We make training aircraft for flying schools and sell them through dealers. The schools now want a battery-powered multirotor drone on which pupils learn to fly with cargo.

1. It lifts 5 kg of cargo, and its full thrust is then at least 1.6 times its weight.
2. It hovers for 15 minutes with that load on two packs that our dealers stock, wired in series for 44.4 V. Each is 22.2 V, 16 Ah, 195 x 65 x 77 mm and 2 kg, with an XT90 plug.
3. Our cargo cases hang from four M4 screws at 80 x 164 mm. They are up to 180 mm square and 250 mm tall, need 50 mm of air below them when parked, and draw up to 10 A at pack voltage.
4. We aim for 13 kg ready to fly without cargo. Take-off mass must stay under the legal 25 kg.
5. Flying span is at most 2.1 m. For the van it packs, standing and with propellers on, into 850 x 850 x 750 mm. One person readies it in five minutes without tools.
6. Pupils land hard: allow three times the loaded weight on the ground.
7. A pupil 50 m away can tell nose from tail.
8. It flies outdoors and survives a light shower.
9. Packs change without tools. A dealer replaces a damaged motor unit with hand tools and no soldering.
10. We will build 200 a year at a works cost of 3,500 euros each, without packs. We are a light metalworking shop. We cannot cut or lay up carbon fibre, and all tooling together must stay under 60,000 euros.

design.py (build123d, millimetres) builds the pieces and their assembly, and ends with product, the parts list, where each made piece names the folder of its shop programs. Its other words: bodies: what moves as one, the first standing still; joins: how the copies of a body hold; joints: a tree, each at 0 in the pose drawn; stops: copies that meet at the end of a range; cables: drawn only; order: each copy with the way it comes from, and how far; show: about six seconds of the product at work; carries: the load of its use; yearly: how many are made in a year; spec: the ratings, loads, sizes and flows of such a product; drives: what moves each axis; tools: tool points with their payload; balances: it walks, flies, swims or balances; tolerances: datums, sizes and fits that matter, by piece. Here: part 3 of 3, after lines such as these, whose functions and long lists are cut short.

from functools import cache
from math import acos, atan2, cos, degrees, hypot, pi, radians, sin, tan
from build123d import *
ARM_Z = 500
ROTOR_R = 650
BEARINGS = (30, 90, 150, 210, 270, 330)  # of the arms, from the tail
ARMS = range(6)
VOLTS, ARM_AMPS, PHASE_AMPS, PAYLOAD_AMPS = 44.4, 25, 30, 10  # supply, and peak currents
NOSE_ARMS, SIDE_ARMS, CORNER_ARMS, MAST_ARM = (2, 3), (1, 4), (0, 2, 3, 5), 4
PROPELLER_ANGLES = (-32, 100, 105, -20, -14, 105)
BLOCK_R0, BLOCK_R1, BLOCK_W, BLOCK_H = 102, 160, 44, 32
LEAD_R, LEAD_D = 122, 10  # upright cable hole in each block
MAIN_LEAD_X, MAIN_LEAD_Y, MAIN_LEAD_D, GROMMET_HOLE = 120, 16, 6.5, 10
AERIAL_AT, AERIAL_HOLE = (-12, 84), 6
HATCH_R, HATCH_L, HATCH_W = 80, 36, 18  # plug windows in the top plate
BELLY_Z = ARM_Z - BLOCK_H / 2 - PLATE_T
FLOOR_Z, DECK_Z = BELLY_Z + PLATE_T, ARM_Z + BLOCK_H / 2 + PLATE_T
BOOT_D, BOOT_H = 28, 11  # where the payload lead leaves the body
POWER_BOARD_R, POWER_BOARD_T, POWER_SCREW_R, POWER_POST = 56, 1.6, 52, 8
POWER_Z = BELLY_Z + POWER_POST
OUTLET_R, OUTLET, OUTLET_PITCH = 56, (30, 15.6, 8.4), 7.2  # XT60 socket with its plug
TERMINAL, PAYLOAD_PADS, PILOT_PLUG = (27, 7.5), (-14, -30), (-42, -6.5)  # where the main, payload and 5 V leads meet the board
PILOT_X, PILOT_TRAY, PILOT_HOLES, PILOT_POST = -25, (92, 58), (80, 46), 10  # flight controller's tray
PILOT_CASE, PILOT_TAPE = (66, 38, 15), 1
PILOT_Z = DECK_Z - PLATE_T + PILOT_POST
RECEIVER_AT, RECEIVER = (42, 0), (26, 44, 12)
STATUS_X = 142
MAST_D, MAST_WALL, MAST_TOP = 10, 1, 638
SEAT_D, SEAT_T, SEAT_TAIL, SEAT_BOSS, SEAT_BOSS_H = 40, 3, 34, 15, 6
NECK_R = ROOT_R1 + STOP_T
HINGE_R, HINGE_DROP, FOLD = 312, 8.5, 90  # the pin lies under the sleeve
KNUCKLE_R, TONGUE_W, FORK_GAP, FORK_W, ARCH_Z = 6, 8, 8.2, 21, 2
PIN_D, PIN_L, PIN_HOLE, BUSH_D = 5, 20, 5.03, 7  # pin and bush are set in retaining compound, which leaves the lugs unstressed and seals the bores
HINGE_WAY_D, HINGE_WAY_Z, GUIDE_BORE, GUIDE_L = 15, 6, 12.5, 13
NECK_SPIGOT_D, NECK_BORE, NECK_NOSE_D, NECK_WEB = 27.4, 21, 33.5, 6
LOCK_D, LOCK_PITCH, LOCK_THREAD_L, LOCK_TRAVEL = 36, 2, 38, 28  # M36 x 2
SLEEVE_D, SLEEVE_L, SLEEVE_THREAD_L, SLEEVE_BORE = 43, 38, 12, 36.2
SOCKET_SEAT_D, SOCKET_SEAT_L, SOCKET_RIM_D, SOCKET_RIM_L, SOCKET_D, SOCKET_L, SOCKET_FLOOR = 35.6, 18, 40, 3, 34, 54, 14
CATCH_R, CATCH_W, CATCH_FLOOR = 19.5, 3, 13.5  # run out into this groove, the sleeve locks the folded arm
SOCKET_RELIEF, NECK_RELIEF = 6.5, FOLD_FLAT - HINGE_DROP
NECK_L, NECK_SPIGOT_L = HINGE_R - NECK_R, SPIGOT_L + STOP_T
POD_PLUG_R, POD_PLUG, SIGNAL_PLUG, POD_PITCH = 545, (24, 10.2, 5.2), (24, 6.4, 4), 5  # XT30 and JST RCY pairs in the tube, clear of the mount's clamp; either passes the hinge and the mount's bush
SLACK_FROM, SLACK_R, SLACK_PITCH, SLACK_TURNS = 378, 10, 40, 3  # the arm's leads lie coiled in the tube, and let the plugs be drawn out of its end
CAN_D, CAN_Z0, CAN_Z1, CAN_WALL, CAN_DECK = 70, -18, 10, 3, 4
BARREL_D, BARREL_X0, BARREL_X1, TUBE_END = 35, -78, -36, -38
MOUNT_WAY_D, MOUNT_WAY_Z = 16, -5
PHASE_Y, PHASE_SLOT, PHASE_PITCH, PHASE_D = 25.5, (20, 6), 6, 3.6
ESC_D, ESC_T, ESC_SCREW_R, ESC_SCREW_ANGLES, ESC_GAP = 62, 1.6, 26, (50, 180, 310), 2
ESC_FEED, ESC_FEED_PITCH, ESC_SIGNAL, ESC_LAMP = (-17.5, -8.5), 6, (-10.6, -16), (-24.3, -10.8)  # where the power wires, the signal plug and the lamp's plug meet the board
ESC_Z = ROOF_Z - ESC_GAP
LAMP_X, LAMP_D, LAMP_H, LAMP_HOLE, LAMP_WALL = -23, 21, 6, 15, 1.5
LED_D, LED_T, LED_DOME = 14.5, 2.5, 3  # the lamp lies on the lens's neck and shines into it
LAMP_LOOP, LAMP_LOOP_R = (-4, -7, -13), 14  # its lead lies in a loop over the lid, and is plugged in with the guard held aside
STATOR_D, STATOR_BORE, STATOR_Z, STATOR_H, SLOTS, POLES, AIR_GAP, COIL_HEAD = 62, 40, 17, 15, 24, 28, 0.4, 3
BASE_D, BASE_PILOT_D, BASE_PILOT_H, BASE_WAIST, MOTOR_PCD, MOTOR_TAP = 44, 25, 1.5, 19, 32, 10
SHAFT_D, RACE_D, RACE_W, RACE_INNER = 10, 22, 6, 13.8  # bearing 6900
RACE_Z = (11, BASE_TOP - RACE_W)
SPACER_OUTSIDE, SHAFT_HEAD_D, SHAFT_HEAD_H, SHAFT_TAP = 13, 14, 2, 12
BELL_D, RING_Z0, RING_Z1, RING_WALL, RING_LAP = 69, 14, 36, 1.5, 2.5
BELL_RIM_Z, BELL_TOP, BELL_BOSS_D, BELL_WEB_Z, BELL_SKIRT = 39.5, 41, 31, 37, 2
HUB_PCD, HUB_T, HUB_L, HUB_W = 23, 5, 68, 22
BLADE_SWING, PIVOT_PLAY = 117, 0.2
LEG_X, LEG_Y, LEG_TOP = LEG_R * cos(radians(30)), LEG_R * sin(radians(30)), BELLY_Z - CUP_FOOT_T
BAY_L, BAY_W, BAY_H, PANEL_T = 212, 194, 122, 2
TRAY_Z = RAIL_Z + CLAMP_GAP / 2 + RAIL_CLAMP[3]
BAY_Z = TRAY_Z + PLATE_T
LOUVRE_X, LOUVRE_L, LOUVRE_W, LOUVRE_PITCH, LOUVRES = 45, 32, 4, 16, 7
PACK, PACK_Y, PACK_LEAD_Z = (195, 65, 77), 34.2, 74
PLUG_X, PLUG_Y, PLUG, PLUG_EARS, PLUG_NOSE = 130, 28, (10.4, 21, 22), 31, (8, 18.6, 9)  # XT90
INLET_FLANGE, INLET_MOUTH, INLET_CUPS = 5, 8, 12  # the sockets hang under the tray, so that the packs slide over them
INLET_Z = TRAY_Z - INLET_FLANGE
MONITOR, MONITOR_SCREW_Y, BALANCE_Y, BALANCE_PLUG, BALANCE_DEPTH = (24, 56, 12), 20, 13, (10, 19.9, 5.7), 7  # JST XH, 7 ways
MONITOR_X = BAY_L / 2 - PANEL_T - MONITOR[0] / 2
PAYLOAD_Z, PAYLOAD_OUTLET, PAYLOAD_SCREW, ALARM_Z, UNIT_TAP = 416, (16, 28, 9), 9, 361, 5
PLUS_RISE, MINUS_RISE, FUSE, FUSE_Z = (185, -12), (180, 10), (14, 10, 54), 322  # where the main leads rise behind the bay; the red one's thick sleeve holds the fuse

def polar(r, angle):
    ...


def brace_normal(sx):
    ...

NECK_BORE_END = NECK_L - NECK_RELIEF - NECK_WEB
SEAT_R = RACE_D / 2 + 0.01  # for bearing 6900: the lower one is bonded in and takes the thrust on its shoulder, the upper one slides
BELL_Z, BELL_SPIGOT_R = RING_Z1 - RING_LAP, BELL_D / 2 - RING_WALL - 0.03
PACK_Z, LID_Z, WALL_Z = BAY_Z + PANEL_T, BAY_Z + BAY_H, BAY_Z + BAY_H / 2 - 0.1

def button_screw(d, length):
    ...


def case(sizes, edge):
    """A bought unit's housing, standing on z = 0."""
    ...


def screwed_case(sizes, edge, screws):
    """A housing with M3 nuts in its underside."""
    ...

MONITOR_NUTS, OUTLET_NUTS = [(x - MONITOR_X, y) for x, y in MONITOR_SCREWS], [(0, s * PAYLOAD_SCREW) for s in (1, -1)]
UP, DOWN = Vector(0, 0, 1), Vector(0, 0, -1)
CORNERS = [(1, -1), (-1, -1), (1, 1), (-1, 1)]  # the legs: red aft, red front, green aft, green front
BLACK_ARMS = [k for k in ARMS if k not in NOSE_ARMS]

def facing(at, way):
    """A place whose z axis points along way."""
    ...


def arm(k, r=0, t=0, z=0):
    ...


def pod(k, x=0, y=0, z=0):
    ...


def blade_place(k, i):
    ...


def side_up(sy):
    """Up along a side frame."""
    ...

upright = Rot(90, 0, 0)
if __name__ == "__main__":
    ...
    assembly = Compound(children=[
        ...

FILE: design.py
        Pos(*PLUS_RISE, FUSE_Z) * case(FUSE, 3),  # Main fuse-1
        Pos(0, -BAY_W / 2, PAYLOAD_Z) * upright * screwed_case(PAYLOAD_OUTLET, 1.5, OUTLET_NUTS),  # Payload outlet-1
        *[facing((0, PANEL_T - BAY_W / 2, PAYLOAD_Z + z), (0, 1, 0)) * button_screw(3, 6) for _, z in OUTLET_NUTS],  # Outlet screw, thread lock
        Pos(0, -BAY_W / 2, ALARM_Z) * upright * case((24, 18, 6), 0.8),  # Cell alarm-1
    ])


# ================================================================ product
def one(name, k=0):
    return f"{name}-{k + 1}"


def some(name, count, k=0):
    """The copies of the k-th set of count."""
    return [one(name, k * count + i) for i in range(count)]


def of_kind(k, kinds):
    """Arm k's copy of a piece that comes in two kinds; kinds: {name: its arms}."""
    return next(one(name, list(arms).index(k)) for name, arms in kinds.items() if k in arms)


def block_of(k):
    return of_kind(k, {"Corner block": CORNER_ARMS, "Side block": SIDE_ARMS})


def root_of(k):
    return of_kind(k, {"Arm root": BLACK_ARMS, "Red arm root": NOSE_ARMS})


def tube_of(k):
    return of_kind(k, {"Arm tube": BLACK_ARMS, "Red arm tube": NOSE_ARMS})


def lens_of(k):
    return of_kind(k, {"Green lens": BLACK_ARMS, "Red lens": NOSE_ARMS})


def lamp_of(k):
    return of_kind(k, {"Green lamp": BLACK_ARMS, "Red lamp": NOSE_ARMS})


def blades_of(k):
    return some("Clockwise propeller blade" if k % 2 else "Anticlockwise propeller blade", 2, k // 2)


def xyz(v):
    return [round(c, 4) for c in (v.position if isinstance(v, Location) else v)]


def along(k, x=1, y=0, z=0):
    """A direction in arm k's own axes."""
    return xyz(Vector(x, y, z).rotate(Axis.Z, BEARINGS[k]))


def made(folder, material, finish, **more):
    return {"folder": folder, "material": material, "finish": finish, **more}


def bought(name, finish, **more):
    return {"bought": name, "finish": finish, **more}


def thread(male, d, pitch, start, end):
    return {"male": male, "d": d, "pitch": pitch, "from": list(start), "to": list(end)}


def nuts(places, depth):
    """A bought unit's M3 threads, from its underside."""
    return [thread(False, 3, 0.5, (x, y, 0), (x, y, depth)) for x, y in places]


AL, AL_HARD, AL_SOFT, STAINLESS, BRONZE = "aluminium 6061-T6", "aluminium 7075-T6", "aluminium 5052-H32", "stainless steel 303", "phosphor bronze"
LAMINATE, NYLON, ACETAL, RUBBER, FOAM = "phenolic laminate", "PA6-GF30", "acetal (POM)", "rubber EPDM", "foam"
BLACK, PALE, RED, GREEN, STEEL = "#1b1c20 anodised aluminium", "#c9bca4 anodised aluminium", "#d2334b paint", "#0b8a70 paint", "stainless steel"
LEGS, LEG_FOLDERS = ["Red aft leg", "Red front leg", "Green aft leg", "Green front leg"], ["left_leg", "right_leg", "right_leg", "left_leg"]
MOTOR, BEARING = "frameless brushless outrunner motor 6215, 130 rpm/V, 44 V 1100 W, 24 slots 28 poles, sensorless", "BEARING 6900"
LOCKED = {"Spacer screw": "ISO7380 M3x8", "Bottom screw": "ISO7380 M4x10", "Top screw": "ISO7380 M4x10", "Board screw": "ISO7380 M3x6", "Controller tray screw": "ISO7380 M3x8",
          "Mast screw": "ISO7380 M4x12", "Root screw": "ISO7380 M3x8", "Neck screw": "ISO7380 M3x6", "Tube screw": "ISO7380 M3x4", "Collar screw": "ISO4762 M3x12", "Pinch screw": "ISO4762 M3x12", "Controller screw": "ISO7380 M3x6",
          "Guard screw": "ISO7380 M3x8", "Motor screw": "ISO10642 M4x12", "Shaft screw": "ISO7380 M6x12", "Hub screw": "ISO4762 M4x12", "Pivot screw": "ISO7380 M4x12",
          "Socket screw": "ISO7380 M4x12", "Brace screw": "ISO4762 M4x14", "Tray screw": "ISO4762 M4x16", "Post screw": "ISO7380 M4x10", "Main socket screw": "ISO7380 M3x6",
          "Outlet screw": "ISO7380 M3x6", "Yoke screw": "ISO4762 M3x12"}
SCREWS = {**{f"{name}, thread lock": size for name, size in LOCKED.items()}, "Canopy screw, nylon patch": "ISO7380 M3x6", "Monitor screw, nylon patch": "ISO7380 M3x6",  # liquid thread lock would craze ABS
          "Leg bolt": "ISO7380 M4x30", "Leg nut": "ISO10511 M4",
          "Canopy nut": "CLINCH M3", "Tray nut": "CLINCH M4", "Payload nut": "CLINCH M4", "Board standoff": "STANDOFF M3x8", "Tray standoff": "STANDOFF M3x10",
          "Shaft washer": "ISO7089 M6", "Bearing outer ring": BEARING, "Bearing inner ring": BEARING}

pieces = {
    "Bottom plate": made("bottom_plate", AL, BLACK), "Top plate": made("top_plate", AL, BLACK), "Plate spacer": made("plate_spacer", AL, BLACK),
    "Canopy": made("canopy", "ABS", "#0f4fb4 paint"), "Power board": made("power_board", "FR4", "blue plastic"), "Controller tray": made("controller_tray", LAMINATE, "black plastic"),
    "Mast foot": made("mast_foot", AL, BLACK), "Mast": made("mast", AL, BLACK), "Antenna seat": made("antenna_seat", "PA12", "black plastic"),
    "Corner block": made("root_block", AL, PALE), "Side block": made("root_block", AL, BLACK),
    "Arm root": made("arm_root", NYLON, "black plastic"), "Red arm root": made("arm_root", NYLON, "#d2334b plastic"),
    "Hinge neck": made("hinge_neck", AL_HARD, PALE, threads=[thread(True, LOCK_D, LOCK_PITCH, (0, 0, 0), (LOCK_THREAD_L, 0, 0))]),
    "Lock sleeve": made("lock_sleeve", AL, BLACK, threads=[thread(False, LOCK_D, LOCK_PITCH, (0, 0, 0), (SLEEVE_THREAD_L, 0, 0))]),
    "Stop ring": made("stop_ring", AL, PALE), "Hinge bush": made("hinge_bush", BRONZE, "bronze"), "Arm socket": made("arm_socket", AL_HARD, BLACK), "Tube collar": made("tube_collar", AL_HARD, BLACK),
    "Cable guide": made("cable_guide", ACETAL, "black plastic"), "Arm tube": made("arm_tube", AL_HARD, BLACK), "Red arm tube": made("arm_tube", AL_HARD, "#d6505a anodised aluminium"),
    "Motor mount": made("motor_mount", AL, BLACK), "Thermal pad": made("thermal_pad", "silicone", "grey rubber"), "Speed controller": made("speed_controller", "FR4", "green plastic"),
    "Motor guard": made("motor_guard", NYLON, "black plastic"), "Green lens": made("lamp_lens", "PC", "#4fdc8c plastic"), "Red lens": made("lamp_lens", "PC", "#f0505a plastic"),
    "Motor base": made("motor_base", AL, BLACK), "Bearing spacer": made("bearing_spacer", STAINLESS, STEEL), "Motor shaft": made("motor_shaft", STAINLESS, STEEL),
    "Motor bell": made("motor_bell", AL, BLACK), "Propeller hub": made("propeller_hub", AL_HARD, PALE), "Hub cap": made("hub_cap", AL_HARD, BLACK),
    "Anticlockwise propeller blade": made("anticlockwise_blade", NYLON, "black plastic"), "Clockwise propeller blade": made("clockwise_blade", NYLON, "black plastic"),
    "Leg socket": made("leg_socket", AL, PALE), **{leg: made(folder, AL, RED if "Red" in leg else GREEN) for leg, folder in zip(LEGS, LEG_FOLDERS)},
    "Rail saddle": made("rail_saddle", AL, PALE), "Rail cap": made("rail_cap", AL, PALE), "Battery rail": made("battery_rail", AL, BLACK), "Skid": made("skid", AL, BLACK),
    "Brace clamp": made("brace_clamp", AL, PALE), "Cross brace": made("cross_brace", AL_SOFT, "#4a3428 anodised aluminium"), "Rail clamp": made("rail_clamp", AL, PALE),
    "Bay tray": made("bay_tray", AL, BLACK), **{f"Bay {wall}": made(f"bay_{wall}", LAMINATE, "#1c1e24 plastic") for wall in ("lid", "side", "front", "floor")}, "Bay door": made("bay_door", AL, BLACK),
    "Bay post": made("bay_post", AL, PALE), "Door jamb": made("door_jamb", AL, BLACK), "Pack keeper": made("pack_keeper", FOAM, "black rubber"), "Pack stop": made("pack_stop", RUBBER, "black rubber"),
    **{name: bought(size, STEEL) for name, size in SCREWS.items()},
    "Motor stator": bought(MOTOR, "copper", material="steel", grams=165), "Motor rotor": bought(MOTOR, "blackened steel", material="steel", grams=84),
    "Door screw, nylon patch": bought("knurled thumb screw DIN 653 M3x8", STEEL, material="stainless steel 304", grams=2.6, threads=[thread(True, 3, 0.5, (0, 0, 0), (0, 0, -8))]),
    "Hinge pin": bought("hardened and ground dowel pin ISO 8734 5 m6 x 20, C1", STEEL, material="stainless steel 420", grams=3),
    "Sleeve O-ring": bought("ORING 33.5x1.5", "black rubber", material=RUBBER),
    "Grommet": bought("cable grommet 7 x 10 x 2", "black rubber", material=RUBBER, grams=0.5),
    "Aerial grommet": bought("cable grommet 2 x 6 x 2", "black rubber", material=RUBBER, grams=0.2),
    "Payload lead bush": bought("strain relief boot 5 x 10 x 6, skirt 28 x 11", "black rubber", material=RUBBER, grams=5),
    "Antenna lead bush": bought("strain relief bush 3 x 8 x 6", "black rubber", material=RUBBER, grams=0.3),
    "Cable grip bush": bought("split strain relief bush, cable clamp 8.5 x 21 x 7", "black rubber", material=RUBBER, grams=2.8),
    "Mount bush": bought("open cable bush 13 x 16 x 5", "black rubber", material=RUBBER, grams=0.5),
    "Phase wire sealant": bought("neutral-cure silicone sealant", "black rubber", material="silicone", grams=0.4),
    "Wave washer": bought("wave spring washer 8.4 x 20 x 0.2, free height 1.2, 60 N at 0.6", STEEL, material="stainless spring steel 301", grams=0.4, flexible=True),
    "Preload washer": bought("bearing preload wave spring washer 17 x 21.7 x 0.3, free height 2.8, 60 N at 1.5", STEEL, material="stainless spring steel 301", grams=0.4, flexible=True),
    "Mast pin": bought("spring pin ISO 8752 2 x 4", STEEL, material="stainless spring steel 301", grams=0.06),
    "Canopy seal": bought("adhesive closed-cell foam tape 12 x 1.5", "black rubber", material=FOAM, grams=0.1),
    "Pod plug": bought("XT30 plug and socket, keyed, 15 A, 30 A peak, wrapped in foam tape", "#e8b020 plastic", material="PA6", grams=2.5),
    "Pod signal plug": bought("JST RCY plug and socket, keyed, 2 ways, 3 A", "red plastic", material="PA6", grams=0.6),
    **{f"{colour} lamp": bought(f"{colour.lower()} power LED module 12 V 1 W, 45 lm, with driver and keyed JST SH lead", "white plastic", material="FR4", grams=1.5) for colour in ("Green", "Red")},
    "Arm plug": bought("XT60PW board socket with its keyed XT60 plug, 60 A", "#e8b020 plastic", material="PA6", grams=8),
    "Main socket": bought("XT90E panel connector with brass nuts, keyed, 90 A, 180 A peak", "#e8b020 plastic", material="PA6", grams=12,
                          threads=nuts([(0, s * PLUG_EARS / 2) for s in (1, -1)], INLET_FLANGE)),
    "Pack plug": bought("XT90S anti-spark plug, keyed, 90 A, 180 A peak", "#e8b020 plastic", material="PA6", grams=9),
    "Main fuse": bought("in-line MIDI fuse 200 A 70 V with ring lugs, in a sleeve", "#c8202c rubber", material="PA6", grams=22),
    "Payload outlet": bought("XT60 socket in a housing with brass nuts, 44 V 10 A", "#c4c860 plastic", material="PA6", grams=8, threads=nuts(OUTLET_NUTS, UNIT_TAP)),
    "Cell monitor": bought("two-pack cell voltage monitor, isolated inputs, two keyed JST XH sockets for 6S balance plugs", "black plastic", material="ABS", grams=16, threads=nuts(MONITOR_NUTS, UNIT_TAP)),
    "Balance plug": bought("JST XH plug, keyed, 7 ways", "white plastic", material="PA6", grams=0.6),
    "Cell alarm": bought("alarm buzzer 5 V 0.2 W on a two-core lead", "white plastic", material="ABS", grams=4),
    "Battery pack": bought("lithium polymer battery 6S 22.2 V 16 Ah 15C with protection and thermistor", "#20242c plastic", material="PVC", grams=2000),
    "Battery strap": bought("hook-and-loop strap 20 x 600 with a pull loop", "black fabric", material="fabric", grams=10),
    "Brace liner": bought("adhesive rubber strip 24 x 2", "black rubber", material=RUBBER, grams=3.5),
    "Foot wrap": bought("adhesive rubber tape 19 x 0.5, two layers", "#2c2c2e rubber", material=RUBBER, grams=7),
    "Skid wrap": bought("adhesive rubber tape 19 x 0.5, two layers", "#2c2c2e rubber", material=RUBBER, grams=28),
    "Flight controller": bought("flight controller 5 V 2.5 W with gyroscopes, accelerometers, barometer and self-landing at a set supply voltage, on foam tape", "dark grey plastic", material="ABS", grams=45),
    "Radio receiver": bought("radio control receiver 2.4 GHz 5 V 0.5 W with remote aerial", "black plastic", material="ABS", grams=14),
    "Satellite antenna": bought("GNSS antenna with compass 5 V 0.4 W", "black plastic", material="ASA", grams=28),

    "Status lamp": bought("status LED module 5 V 0.5 W", "black plastic", material="PC", grams=4),
}


def arm_bodies(k):
    n = k + 1
    return {
        f"lock sleeve {n}": [one("Lock sleeve", k)],
        f"arm {n}": [tube_of(k), lens_of(k), lamp_of(k), some("Cable guide", 2, k)[1], *(one(p, k) for p in ("Arm socket", "Sleeve O-ring", "Hinge bush", "Tube collar", "Collar screw, thread lock", "Motor mount")),
                     *(one(p, k) for p in ("Mount bush", "Phase wire sealant", "Thermal pad", "Speed controller", "Motor guard", "Motor base", "Motor stator", "Preload washer", "Pod plug", "Pod signal plug")),
                     *(c for p, count in (("Tube", 2), ("Pinch", 2), ("Controller", 3), ("Guard", 3), ("Motor", 4)) for c in some(f"{p} screw, thread lock", count, k)), *some("Bearing outer ring", 2, k)],
        f"rotor {n}": [*(one(p, k) for p in ("Motor bell", "Motor rotor", "Motor shaft", "Bearing spacer", "Shaft washer", "Shaft screw, thread lock", "Propeller hub", "Hub cap")),
                       *(c for p in ("Bearing inner ring", "Hub screw, thread lock", "Pivot screw, thread lock", "Wave washer") for c in some(p, 2, k))],
        f"blade {n}a": blades_of(k)[:1], f"blade {n}b": blades_of(k)[1:]}


UNLOCK = -360 * LOCK_TRAVEL / LOCK_PITCH
CAUGHT = UNLOCK + 360 * (NECK_L + HINGE_DROP - CATCH_FLOOR - SLEEVE_L) / LOCK_PITCH  # the sleeve's nose on the floor of the folded socket's groove


def stowed(k):
    """Arm k's propeller with its hub across the arm and both blades laid along it."""
    turn = (BEARINGS[k] + 90 - PROPELLER_ANGLES[k] + 90) % 180 - 90
    way = 1 if (PROPELLER_ANGLES[k] + turn - BEARINGS[k]) % 360 == 90 else -1
    return {f"rotor {k + 1}": turn * spin(k), f"blade {k + 1}a": 90 * way, f"blade {k + 1}b": -90 * way}


def spin(k):
    return -1 if k % 2 else 1


def arm_joints(k):
    n = k + 1
    return [
        {"name": f"lock {n}", "type": "screw", "on": "frame", "moves": f"lock sleeve {n}", "at": xyz(arm(k, HINGE_R)), "axis": along(k), "pitch": LOCK_PITCH, "range": [UNLOCK, 0],
         "holds_by": [one("Sleeve O-ring", k), one("Lock sleeve", k)]},
        {"name": f"fold {n}", "type": "hinge", "on": "frame", "moves": f"arm {n}", "at": xyz(arm(k, HINGE_R, 0, -HINGE_DROP)), "axis": along(k, 0, 1), "range": [0, FOLD],
         "after": {f"lock {n}": UNLOCK, **stowed(k)}, "holds_by": [one("Lock sleeve", k), one("Arm socket", k)]},  # the sleeve holds the arm, spread or folded
        {"name": f"rotor {n}", "type": "hinge", "on": f"arm {n}", "moves": f"rotor {n}", "at": xyz(pod(k, z=STATOR_Z)), "axis": [0, 0, spin(k)]},
        *({"name": f"blade {n}{side}", "type": "hinge", "on": f"rotor {n}", "moves": f"blade {n}{side}", "at": xyz(blade_place(k, i)), "axis": [0, 0, 1], "range": [-BLADE_SWING, BLADE_SWING],
           "holds_by": [some("Wave washer", 2, k)[i], blades_of(k)[i]]} for i, side in enumerate("ab"))]


def arm_joins(k):
    mount, base, bell, shaft, socket = (one(p, k) for p in ("Motor mount", "Motor base", "Motor bell", "Motor shaft", "Arm socket"))
    return [[root_of(k), block_of(k), "glue"], [one("Hinge neck", k), root_of(k), "glue"], [one("Hinge pin", k), one("Hinge neck", k), "glue"], [one("Hinge bush", k), socket, "glue"],
            *([guide, half, "press"] for guide, half in zip(some("Cable guide", 2, k), (one("Hinge neck", k), socket))), [lamp_of(k), lens_of(k), "glue"], [one("Canopy seal", k), "Top plate-1", "glue"],
            [one("Tube collar", k), socket, "clamp"], [tube_of(k), socket, "clamp"], [tube_of(k), mount, "clamp"], [lens_of(k), one("Motor guard", k), "glue"], [one("Thermal pad", k), mount, "glue"],
            [one("Phase wire sealant", k), mount, "glue"], [one("Motor stator", k), base, "glue"], [one("Motor rotor", k), bell, "glue"], [shaft, bell, "press"],
            [one("Arm plug", k), "Power board-1", "solder"],  # only the socket is soldered; the arm's plug, drawn with it, pulls out
            [one("Mount bush", k), mount, "press"], [one("Cable grip bush", k), one("Hinge neck", k), "press"], [some("Bearing outer ring", 2, k)[0], base, "glue"]]


frame_joins = [
    *([nut, "Bottom plate-1", "press"] for nut in some("Canopy nut", 6) + some("Board standoff", 6)), *([nut, "Top plate-1", "press"] for nut in some("Tray standoff", 4)),
    *([nut, "Bay tray-1", "press"] for nut in some("Tray nut", 4) + some("Payload nut", 4)),
    ["Flight controller-1", "Controller tray-1", "glue"], ["Radio receiver-1", "Top plate-1", "glue"], ["Status lamp-1", "Bottom plate-1", "glue"],
    ["Cell alarm-1", "Bay side-1", "glue"],  # these four sit on foam tape and peel off
    ["Bay floor-1", "Bay tray-1", "glue"], *([stop, "Bay floor-1", "glue"] for stop in some("Pack stop", 3)), ["Pack stop-4", "Bay door-1", "glue"], *([rib, "Bay lid-1", "glue"] for rib in some("Pack keeper", 2)),
    ["Mast pin-1", "Antenna seat-1", "press"], ["Mast pin-2", "Mast foot-1", "press"], *([one("Skid wrap", i), one("Skid", i), "glue"] for i in (0, 1)),
    ["Payload lead bush-1", "Bottom plate-1", "press"], ["Antenna lead bush-1", "Mast foot-1", "press"], ["Mast-1", "Mast foot-1", "glue"], ["Antenna seat-1", "Mast-1", "glue"], ["Satellite antenna-1", "Antenna seat-1", "glue"],
    *(join for i in (0, 1) for join in ([one("Pack plug", i), one("Main socket", i), "press"], [one("Balance plug", i), "Cell monitor-1", "press"])),  # sprung contacts hold them, and a hand pulls them
    *([one("Battery strap", i), one("Battery pack", i), "tie"] for i in (0, 1)),  # drawn tight and shut by hook and loop
    *(join for i, leg in enumerate(map(one, LEGS)) for join in (
        *([half, bar, "clamp"] for half in (one("Rail saddle", i), one("Rail cap", i)) for bar in (leg, one("Battery rail", i // 2))),
        [one("Skid", i // 2), leg, "glue"], [one("Foot wrap", i), leg, "glue"], [one("Brace liner", i), leg, "glue"], [one("Brace clamp", i), one("Brace liner", i), "clamp"],
        [one("Rail clamp", i), one("Battery rail", (i + 1) % 2), "clamp"]))]


def put(copies, way=None, travel=30, **more):
    step = {"put": [copies] if isinstance(copies, str) else list(copies), **more}
    return step if way is None else {**step, "from": xyz(way), "travel": travel}


def group(name, *steps):
    return {"group": name, "steps": list(steps)}


def arm_order(k):
    n, out, back, left, right = k + 1, along(k), along(k, -1), along(k, 0, 1), along(k, 0, -1)
    races, guides = list(zip(some("Bearing outer ring", 2, k), some("Bearing inner ring", 2, k))), some("Cable guide", 2, k)
    root_screws = some("Root screw, thread lock", 4, k) + some("Neck screw, thread lock", 4, k)
    return [
        group(f"bell {n}", put(one("Motor bell", k)), put(one("Motor shaft", k), UP, 35), put(one("Motor rotor", k), DOWN, 30)),
        group(f"motor {n}", put(one("Motor base", k)), put(races[0], DOWN, 12), put(one("Bearing spacer", k), UP, 18), put(one("Preload washer", k), UP, 12),
              put(races[1], UP, 10), put(one("Motor stator", k), UP, 22), put(f"@bell {n}", UP), put(one("Shaft washer", k), DOWN, 6), put(one("Shaft screw, thread lock", k), DOWN, 18)),
        group(f"guard {n}", put(one("Motor guard", k)), put(lens_of(k), DOWN, 8), put(lamp_of(k), UP, 8)),
        group(f"drive {n}", put(one("Motor mount", k)), put(one("Mount bush", k), back, 50), put(f"@motor {n}", UP, 15), put(some("Motor screw, thread lock", 4, k), DOWN, 40), put(one("Thermal pad", k), DOWN),
              put(one("Phase wire sealant", k), in_place="poured"), put(one("Speed controller", k), DOWN), put(some("Controller screw, thread lock", 3, k), DOWN),
              put(f"@guard {n}", DOWN, 65), put(some("Guard screw, thread lock", 3, k), DOWN, 12)),
        group(f"neck {n}", put(one("Hinge neck", k)), put(guides[0], out, 22)),
        group(f"hinge {n}", put(one("Arm socket", k)), put(guides[1], back, 22), put(one("Sleeve O-ring", k), in_place="opened"),  # stretched over the seat
              put(one("Hinge bush", k), right, 25), put(f"@neck {n}", back, 20), put(one("Hinge pin", k), left, 32), put(one("Lock sleeve", k), back, 110),
              put(one("Stop ring", k), back), put(one("Cable grip bush", k), back, 12)),  # the harness is drawn through first, small plugs leading, and the split bush is shut round it
        group(f"arm {n}", put(block_of(k)), put(root_of(k), out, 40), put(f"@hinge {n}", out, 40), put(root_screws[0::2], right, 10), put(root_screws[1::2], left, 10), put(one("Tube collar", k), out, 20),
              put(tube_of(k), out, 45), put(one("Pod plug", k), out, 85), put(one("Pod signal plug", k), out, 85), put(f"@drive {n}", out, 45),
              put(some("Tube screw, thread lock", 2, k), UP, 10), put(one("Collar screw, thread lock", k), left), put(some("Pinch screw, thread lock", 2, k), UP))]


def propeller_order(k):
    return [put(one("Propeller hub", k), UP), put(some("Hub screw, thread lock", 2, k), UP), put(blades_of(k), UP), put(some("Wave washer", 2, k), UP),
            put(one("Hub cap", k), UP), put(some("Pivot screw, thread lock", 2, k), UP)]


def side_order(side):
    """A side frame: two legs pushed onto the skid, with the rail clamped between them."""
    sy, ends = (-1, 1)[side], (2 * side, 2 * side + 1)
    halves = [group(f"half frame {i + 1}", put(one(LEGS[i])), put(one("Brace liner", i), in_place="wound"),
                    put(one("Brace clamp", i), along=one(LEGS[i])), put(one("Foot wrap", i), in_place="wound")) for i in ends]
    yokes = []
    for i in ends:
        way = side_up(sy).cross(Vector(CORNERS[i][0], 0, 0))
        yokes.append([put(one("Rail saddle", i), -way), put(one("Rail cap", i), way), put(some("Yoke screw, thread lock", 3, i), way)])
    return [*halves, group(f"side frame {side + 1}", put(f"@half frame {ends[0] + 1}"), put([one("Battery rail", side), one("Skid", side)], (-1, 0, 0), 45), *yokes[0],
                           put(one("Rail clamp", 1 - side), (-1, 0, 0), 240), put(one("Rail clamp", 3 - side), (-1, 0, 0), 130), put(f"@half frame {ends[1] + 1}", (-1, 0, 0), 45),
                           *yokes[1], put(one("Skid wrap", side), in_place="wound"))]


def socket_order(i):
    """Leg i's socket."""
    k = BEARINGS.index(round(degrees(atan2(CORNERS[i][1] * LEG_Y, CORNERS[i][0] * LEG_X))) % 360)
    j = CORNER_ARMS.index(k)
    return [put(one("Leg socket", j), UP), put(one("Leg bolt", j), along(k, -1), 35), put(one("Leg nut", j), along(k), 10)]


# The leads are laid in as each group is closed, and have no steps of their own
order = [
    *(step for k in ARMS for step in arm_order(k)), *side_order(0), *side_order(1),
    group("landing gear", put("@side frame 1"), put(some("Cross brace", 2), (0, 1, 0)), put("@side frame 2", (0, 1, 0), 50),
          *(put([one("Brace screw, thread lock", i), one("Brace screw, thread lock", i + 2)], brace_normal(CORNERS[i][0])) for i in (0, 1)), *(step for i in range(4) for step in socket_order(i))),
    group("power board", put("Power board-1"), put(some("Arm plug", 6), UP)),
    group("top plate", put("Top plate-1"), put(some("Tray standoff", 4), DOWN, 12)),
    group("mast", put("Mast foot-1"), put("Mast-1", UP), put("Antenna lead bush-1", DOWN, 10), put("Antenna seat-1", UP), put(some("Mast pin", 2), (1, 0, 0), 12), put("Satellite antenna-1", UP)),
    group("port wall", put("Bay side-1"), put(["Payload outlet-1", "Cell alarm-1"], (0, -1, 0)), put(some("Outlet screw, thread lock", 2), (0, 1, 0), 10)),
    group("lid", put("Bay lid-1"), put(["Cell monitor-1", *some("Pack keeper", 2)], DOWN), put(some("Monitor screw, nylon patch", 2), UP, 10)),
    group("door", put("Bay door-1"), put("Pack stop-4", (-1, 0, 0))),
    *(group(f"pack {i + 1}", put(one("Battery pack", i)), put(one("Battery strap", i), in_place="wound")) for i in (0, 1)),
    group("bay", put("Bay tray-1"), put(some("Tray nut", 4) + some("Payload nut", 4), UP), put("Bay floor-1", UP), put(some("Pack stop", 3), UP), put(some("Bay post", 6) + some("Door jamb", 2), UP),
          put(some("Post screw, thread lock", 8), DOWN), put("@port wall", UP, 130), put("Bay side-2", UP, 130), put("Bay front-1", UP, 130), put("@lid", UP, 50), put(some("Post screw, thread lock", 8, 1), UP)),
    put("Bottom plate-1"), put(some("Canopy nut", 6) + some("Board standoff", 6), DOWN, 12), put([*some("Grommet", 2), "Aerial grommet-1"], in_place="opened"), put("Status lamp-1", DOWN),
    *(put(f"@arm {k + 1}", UP, 80) for k in ARMS), put(some("Bottom screw, thread lock", 8), DOWN), put("Payload lead bush-1", DOWN, 10), put(some("Plate spacer", 6), UP), put(some("Spacer screw, thread lock", 6), DOWN),
    put("@landing gear", DOWN, 40), put(some("Socket screw, thread lock", 16), DOWN, 14), put("@power board", UP, 40), put(some("Board screw, thread lock", 6), UP),
    put("@top plate", UP), put(some("Top screw, thread lock", 22) + some("Spacer screw, thread lock", 6, 1), UP), put("Controller tray-1", UP), put(some("Controller tray screw, thread lock", 4), UP),
    put(["Flight controller-1", "Radio receiver-1"], UP), put("@mast", UP), put(some("Mast screw, thread lock", 2), UP),
    {"put": ["@bay"], "path": [[0, 0, 7.5], [0, 320, 0]]}, put(some("Tray screw, thread lock", 4), DOWN), put(some("Main socket", 2), DOWN, 18), put(some("Main socket screw, thread lock", 4), UP), put("Main fuse-1", (1, 0, 0)),
    put("@pack 1", (1, 0, 0), 330, aside={"Main fuse-1": [0, 25, 0]}), put("@pack 2", (1, 0, 0), 330),  # the limp main leads are pushed aside for each pack
    {"put": ["@door"], "path": [[8, 0, 0], [0, 260, 0]]}, put(some("Door screw, nylon patch", 2), (1, 0, 0), 12), put(some("Balance plug", 2), (1, 0, 0), 12), put(some("Pack plug", 2), UP, 15),
    put(some("Canopy seal", 6), UP, 10), put("Canopy-1", UP, 70), put(some("Canopy screw, nylon patch", 6), UP), *(step for k in ARMS for step in propeller_order(k))]

PLUS, MINUS, SIGNAL, COPPER = "#c8202c rubber", "black rubber", "grey rubber", "#b8692e plastic"
SOCKET_Z = PILOT_Z + PANEL_T + 8


def cable(d, finish, *through):
    return {"d": d, "finish": finish, "through": list(through)}


def fixed(at, way):
    return ["frame", xyz(at), xyz(Vector(way).normalized())]


def in_arm(body, k, at, way=(1, 0, 0)):
    return [body, xyz(arm(k, *at)), along(k, *Vector(way).normalized())]


def pilot_socket(i, side, inward=False):
    """The i-th socket from the nose on one side of the flight controller."""
    return fixed((PILOT_X + 9 * (i - 2.5), side * (PILOT_CASE[1] / 2 - 3), SOCKET_Z), (0, -side if inward else side, 0))


def hatch(k, t, way):
    return in_arm("frame", k, (HATCH_R, t, DECK_Z - 1 - ARM_Z), (-0.2 * way, 0, way))


def down_the_arm(k, phase, end):
    """One of an arm's three leads, from the block to its plug in the tube at end, (t, z). The three share a braided sleeve that slides through the hinge's guides,
    and beyond it they lie coiled: 100 mm of slack, for the 21 that a fold draws or the 79 that bring the plugs out of the tube."""
    (t, z), limb, step = polar(2.3, phase), f"arm {k + 1}", SLACK_PITCH / 4
    turns = [in_arm(limb, k, (SLACK_FROM + step * i, *polar(SLACK_R, phase + 90 * i)), (step, *polar(SLACK_R * pi / 2, phase + 90 * i + 90))) for i in range(4 * SLACK_TURNS)]
    return [in_arm("frame", k, (BLOCK_R0 + 8, t, z + 4)), *(in_arm("frame", k, (NECK_R - NECK_SPIGOT_L + x, t, z)) for x in (-2, 8)), in_arm("frame", k, (NECK_R + NECK_BORE_END, t, z + HINGE_WAY_Z - 1)),
            in_arm(limb, k, (HINGE_R + SOCKET_FLOOR + 2, t, z + HINGE_WAY_Z - 1)), *turns, in_arm(limb, k, (POD_PLUG_R - POD_PLUG[0] / 2, *end))]


def into_the_pod(k, phase, start):
    """The same lead from its plug to the motor can."""
    t, z = polar(2.3, phase)
    return [in_arm(f"arm {k + 1}", k, at) for at in ((POD_PLUG_R + POD_PLUG[0] / 2, *start), (ROTOR_R + TUBE_END, t, MOUNT_WAY_Z + z - 1))]


def lamp_lead(k):
    """From the lamp, round its loop and up into the speed controller's socket."""
    loop = [(Vector(LAMP_LOOP) + Vector(polar(LAMP_LOOP_R, a)), (*polar(1, a - 90), 0)) for a in (90, 0, -90)]
    way = [((LAMP_X + 5, 0, CAN_Z0 + LED_T), (1, 1, 0.5)), *loop, ((*ESC_LAMP, ESC_Z - ESC_T - 4), UP)]
    return [in_arm(f"arm {k + 1}", k, (ROTOR_R + x, y, z), heading) for (x, y, z), heading in way]


def arm_cables(k):
    limb, side, board, leads = f"arm {k + 1}", 1 if k < 3 else -1, ESC_Z - ESC_T, []
    for s, finish in ((1, PLUS), (-1, MINUS)):
        pin = (s * POD_PITCH / 2, POD_PLUG[2] / 2)
        leads += [cable(3.6, finish, in_arm("frame", k, (OUTLET_R + OUTLET[0] / 2, s * OUTLET_PITCH / 2, POWER_Z + POWER_BOARD_T + OUTLET[2] / 2 - ARM_Z)), *down_the_arm(k, 90 - s * 60, pin)),
                  cable(3.6, finish, *into_the_pod(k, 90 - s * 60, pin), in_arm(limb, k, (ROTOR_R + ESC_FEED[0], ESC_FEED[1] + s * ESC_FEED_PITCH / 2, board), (0.4, -0.2, 1)))]
    pin = (0, -1 - SIGNAL_PLUG[2] / 2)
    leads += [cable(2.6, SIGNAL, pilot_socket((5, 3, 0, 0, 3, 5)[k], side), hatch(k, 0, -1), *down_the_arm(k, 270, pin)),
              cable(2.6, SIGNAL, *into_the_pod(k, 270, pin), in_arm(limb, k, (ROTOR_R + ESC_SIGNAL[0], ESC_SIGNAL[1], board - 4), (1, -0.6, 0.6))),
              cable(1.6, SIGNAL, *lamp_lead(k))]
    return leads + [cable(PHASE_D, COPPER, *(in_arm(limb, k, (ROTOR_R + i * PHASE_PITCH, PHASE_Y, z), UP) for z in (ESC_Z, STATOR_Z - COIL_HEAD))) for i in (-1, 0, 1)]


def main_lead(side, rise):
    """The points from a panel connector's outer pin, round the tray's tail and through a grommet to the power board."""
    pin, grommet_at = Vector(PLUG_X, side * (PLUG_Y + 5.5), INLET_Z - INLET_CUPS), Vector(MAIN_LEAD_X, side * MAIN_LEAD_Y, BELLY_Z)
    foot = Vector(*rise, FUSE_Z)
    return [fixed(pin, DOWN), fixed((pin + foot) / 2 + DOWN * ((foot - pin).length / 2), foot - pin), fixed(foot, UP), fixed(foot + UP * FUSE[2], UP), fixed(grommet_at + DOWN * 12, UP),
            fixed(grommet_at + UP * 2, UP), fixed(grommet_at + Vector(-21, 0, 23), (-1, 0, 0)), fixed((TERMINAL[0] + 22, side * TERMINAL[1], POWER_Z + 17), (-1, 0, 0)),
            fixed((TERMINAL[0], side * TERMINAL[1], POWER_Z + POWER_BOARD_T + 2), (-0.6, 0, -1))]


# Supply: two 6S packs in series, 44.4 V (50.4 full), 33 A in hover and 51 A with the payload. Pulling a pack plug is the hard stop; the motor cut is on the transmitter.
# 44.4 V rail, 160 A at most: panel connectors, 200 A fuse, 8 AWG leads, power board, six XT60 outlets (25 A peak each, 60 A fuse, 14 AWG, XT30 at the pod) and the payload outlet (10 A, 12.5 A fuse).
# 5 V rail, 1 A: the power board's converter feeds the flight controller, and through it receiver, satellite antenna and status lamp; the same lead reports the packs' voltage.
# 12 V and 3.3 V rails: on each speed controller, for its gate drivers, lamp and processor.
# Each motor: three phase wires from the bridge of the speed controller under it (30 A; the 2 N m peak takes 27). The arm's signal lead brings the command from one flight controller output,
# and takes back speed, current and temperature.
# Cells: each pack's balance plug goes into the cell monitor inside the bay's open end, which sounds the alarm on the port wall.
cables = [
    *(lead for k in ARMS for lead in arm_cables(k)),
    cable(MAIN_LEAD_D, PLUS, *main_lead(-1, PLUS_RISE)[:3]), cable(MAIN_LEAD_D, PLUS, *main_lead(-1, PLUS_RISE)[3:]),  # to the fuse, and on from it
    cable(MAIN_LEAD_D, MINUS, *main_lead(1, MINUS_RISE)),
    cable(MAIN_LEAD_D, PLUS, *(fixed((PLUG_X, y * (PLUG_Y - 5.5), INLET_Z - INLET_CUPS - drop), way) for y, drop, way in ((-1, 0, DOWN), (-1, 10, DOWN), (0, 32.5, (0, 1, 0)), (1, 10, UP), (1, 0, UP)))),  # series link
    *(cable(5.4, finish, fixed((PACK[0] / 2, y, BAY_Z + PACK_LEAD_Z), (1, 0, 0)), fixed((PLUG_X - 18, y, BAY_Z + PACK_LEAD_Z), (1, 0, 0)), fixed((PLUG_X, y, BAY_Z + PACK_LEAD_Z - 18), DOWN),
            fixed((PLUG_X, y, INLET_Z + INLET_MOUTH + PLUG[2]), DOWN)) for s in (-1, 1) for y, finish in ((s * PLUG_Y - 5.5, PLUS), (s * PLUG_Y + 5.5, MINUS))),  # pack leads
    cable(5, MINUS, fixed((*PAYLOAD_PADS, POWER_Z + POWER_BOARD_T), (0, -0.6, 1)), fixed((-4, -OUTLET_R, ARM_Z + 5), (0.15, -1, 0)), fixed((0, 16 - LEAD_R, ARM_Z - 2), (0, -1, 0)),
          *(fixed((0, -LEAD_R, z), DOWN) for z in (BELLY_Z, BELLY_Z - BOOT_H)), fixed((0, -(BAY_W + PAYLOAD_OUTLET[2]) / 2, PAYLOAD_Z + PAYLOAD_OUTLET[1] / 2), DOWN)),  # payload lead
    cable(3.2, SIGNAL, fixed((*PILOT_PLUG, POWER_Z + 6), (-1, 0, 1)), hatch(2, 11, 1), pilot_socket(1, 1, True)),  # 5 V and sensing
    cable(3, MINUS, fixed((0, -LEAD_R, MAST_TOP + SEAT_T), DOWN), fixed((0, -LEAD_R, DECK_Z), DOWN), fixed((5, 12 - LEAD_R, ARM_Z + 7), (0, 1, 0)), hatch(MAST_ARM, -10, 1), pilot_socket(2, -1, True)),  # satellite antenna
    cable(2.4, SIGNAL, fixed((RECEIVER_AT[0], -RECEIVER[1] / 2, DECK_Z + 6), (0, -1, 0)), fixed((20, -38, SOCKET_Z + 3), (-1, 0, 0)), pilot_socket(4, -1, True)),  # receiver
    cable(2.4, SIGNAL, fixed((STATUS_X, 0, BELLY_Z), UP), fixed((STATUS_X - 20, 6, ARM_Z + 11), (-1, 0.3, 0)), hatch(0, -10, 1), fixed((20, 30, SOCKET_Z + 4), (-1, 0, 0)), pilot_socket(4, 1, True)),  # status lamp
    cable(1.8, MINUS, fixed((RECEIVER_AT[0], RECEIVER[1] / 2, DECK_Z + 6), (0, 1, 0)), fixed((8, 64, DECK_Z + 8), (-1, 1, 0)), hatch(1, 10, -1), fixed((*AERIAL_AT, FLOOR_Z), DOWN),
          fixed((-8, 97, BELLY_Z - 10), (0, 1, -0.4)), fixed((-2, 108, 440), DOWN), fixed((-2, 106, 380), DOWN), fixed((6, 108, 345), (0.3, 0, -1))),  # aerial
    *(cable(4, "white rubber", fixed((PACK[0] / 2, s * BALANCE_Y, BAY_Z + PACK_LEAD_Z), (1, 0, 0)), fixed((PLUG_X - 6, s * BALANCE_Y, LID_Z - 26), UP),
            fixed((MONITOR_X + MONITOR[0] / 2 + BALANCE_PLUG[0] - BALANCE_DEPTH, s * BALANCE_Y, LID_Z - MONITOR[2] / 2), (-1, 0, 0))) for s in (-1, 1)),  # balance leads
    cable(1.8, "white rubber", fixed((MONITOR_X - 4, -MONITOR[1] / 2, LID_Z - MONITOR[2] / 2), (0, -1, 0)), *(fixed((50, y, WALL_Z + 3 * LOUVRE_PITCH), (0, -1, 0)) for y in (-80, -BAY_W / 2)),
          fixed((48, -BAY_W / 2 - 8, 425), DOWN), fixed((12, -BAY_W / 2 - 3, ALARM_Z), (-1, 0, 0)))]  # cell alarm

HOVER = 1800
show = [{"move": {f"rotor {k + 1}": HOVER for k in ARMS}, "seconds": 2.6, "steady": True},
        {"move": {joint: value + HOVER * joint.startswith("rotor") for k in ARMS for joint, value in {**stowed(k), f"lock {k + 1}": UNLOCK}.items()}, "seconds": 1},
        *({"move": {f"{joint} {k + 1}": value for k in ARMS}, "seconds": seconds} for joint, value, seconds in (("fold", FOLD, 1), ("lock", CAUGHT, 0.4), ("lock", UNLOCK, 0.3), ("fold", 0, 0.9))),
        {"move": {joint: 0 for k in ARMS for joint in (f"lock {k + 1}", f"blade {k + 1}a", f"blade {k + 1}b")}, "seconds": 0.8}]

GENERAL = "ISO 2768-mK"
tolerances = {
    "Motor base": {"general": GENERAL, "datums": [[BASE_D / 2 - 1, 0, CAN_Z1], [BASE_PILOT_D / 2 - 0.03, 0, CAN_Z1 - 0.5]],
                   "features": [*({"at": [SEAT_R, 0, z + RACE_W / 2], "size": "JS6", "position": 0.03, "ra": 0.8} for z in RACE_Z), {"at": [BASE_PILOT_D / 2 - 0.03, 0, CAN_Z1 - 0.5], "size": "js8"},
                                {"at": [STATOR_BORE / 2 - 0.03, 0, STATOR_Z + STATOR_H / 2], "size": "js8", "position": 0.05}]},
    "Motor shaft": {"general": GENERAL, "features": [{"at": [SHAFT_D / 2, 0, RACE_Z[1]], "size": "js6", "ra": 0.8}, {"at": [SHAFT_D / 2 + 0.015, 0, BELL_WEB_Z], "size": "js6"},
                                                     {"at": [SHAFT_HEAD_D / 2 - 0.03, 0, BELL_TOP + 0.5], "size": "js7"}]},
    "Motor bell": {"general": GENERAL, "features": [{"at": [SHAFT_D / 2, 0, BELL_WEB_Z], "size": "H7"}, {"at": [BELL_SPIGOT_R, 0, RING_Z1 - 1], "size": "js8"}]},
    "Motor mount": {"general": GENERAL, "features": [{"at": [BASE_PILOT_D / 2, 0, CAN_Z1 - 0.5], "size": "H9"}]},
    "Propeller hub": {"general": GENERAL, "features": [{"at": [SHAFT_HEAD_D / 2, 0, HUB_T / 2], "size": "H7"}]},
    "Hinge neck": {"general": GENERAL, "datums": [[NECK_L, NECK_NOSE_D / 2 - 4, ARCH_Z + 2], [NECK_L - 3, 0, NECK_NOSE_D / 2]],
                   "features": [{"at": [NECK_L, FORK_GAP / 2 + 2, PIN_HOLE / 2 - HINGE_DROP], "size": "H7", "position": 0.1}]},
    "Arm socket": {"general": GENERAL, "datums": [[0, SOCKET_SEAT_D / 2 - 5, ARCH_Z + 2], [SOCKET_RELIEF, 0, SOCKET_SEAT_D / 2]],
                   "features": [{"at": [0, 0, BUSH_D / 2 - HINGE_DROP], "size": "H7", "position": 0.1}, {"at": [SOCKET_RELIEF, 0, SOCKET_SEAT_D / 2], "size": "h9"}]},
    "Lock sleeve": {"general": GENERAL, "features": [{"at": [SLEEVE_L / 2, 0, SLEEVE_BORE / 2], "size": "H9"}]}}

product = {
    "name": "Six-rotor training multirotor drone with folding arms",
    "yearly": 200,
    "pieces": pieces,
    "bodies": {"frame": ["Bottom plate-1"], **{name: copies for k in ARMS for name, copies in arm_bodies(k).items()}},
    "joins": frame_joins + [join for k in ARMS for join in arm_joins(k)],
    "joints": [joint for k in ARMS for joint in arm_joints(k)],
    "stops": [stop for k in ARMS for stop in (
        {"joint": f"lock {k + 1}", "at": 0, "between": [one("Lock sleeve", k), one("Arm socket", k)]}, {"joint": f"lock {k + 1}", "at": UNLOCK, "between": [one("Lock sleeve", k), one("Stop ring", k)]},
        *({"joint": f"fold {k + 1}", "at": at, "between": [one("Arm socket", k), one("Hinge neck", k)]} for at in (0, FOLD)))],
    "drives": [{"joint": f"rotor {k + 1}", "by": [one("Motor stator", k), one("Motor rotor", k)], "rated": 1.2, "peak": 2, "speed": 4500 * 6} for k in ARMS],
    "tools": [{"on": "Bay tray-1", "at": [0, 0, TRAY_Z], "payload_kg": 5}],  # a payload is bolted under the tray, to four M4 nuts on 80 x 164 about this point
    "carries": [{"on": ["Bay tray-1"], "newtons": 50}],
    "balances": True,
    "tolerances": tolerances,
    "cables": cables,
    "order": order,
    "show": show,
    "spec": {"grams": 13000,
             "size": [None, None, 655], "volts": VOLTS, "use": "outdoor", "watts": 2300, "run_hours": 0.25, "rpm": 3400,  # in hover with the payload
             "loads": [{"on": one("Propeller hub", k), "newtons": 60, "way": [0, 0, 1]} for k in ARMS]},  # peak thrust
}
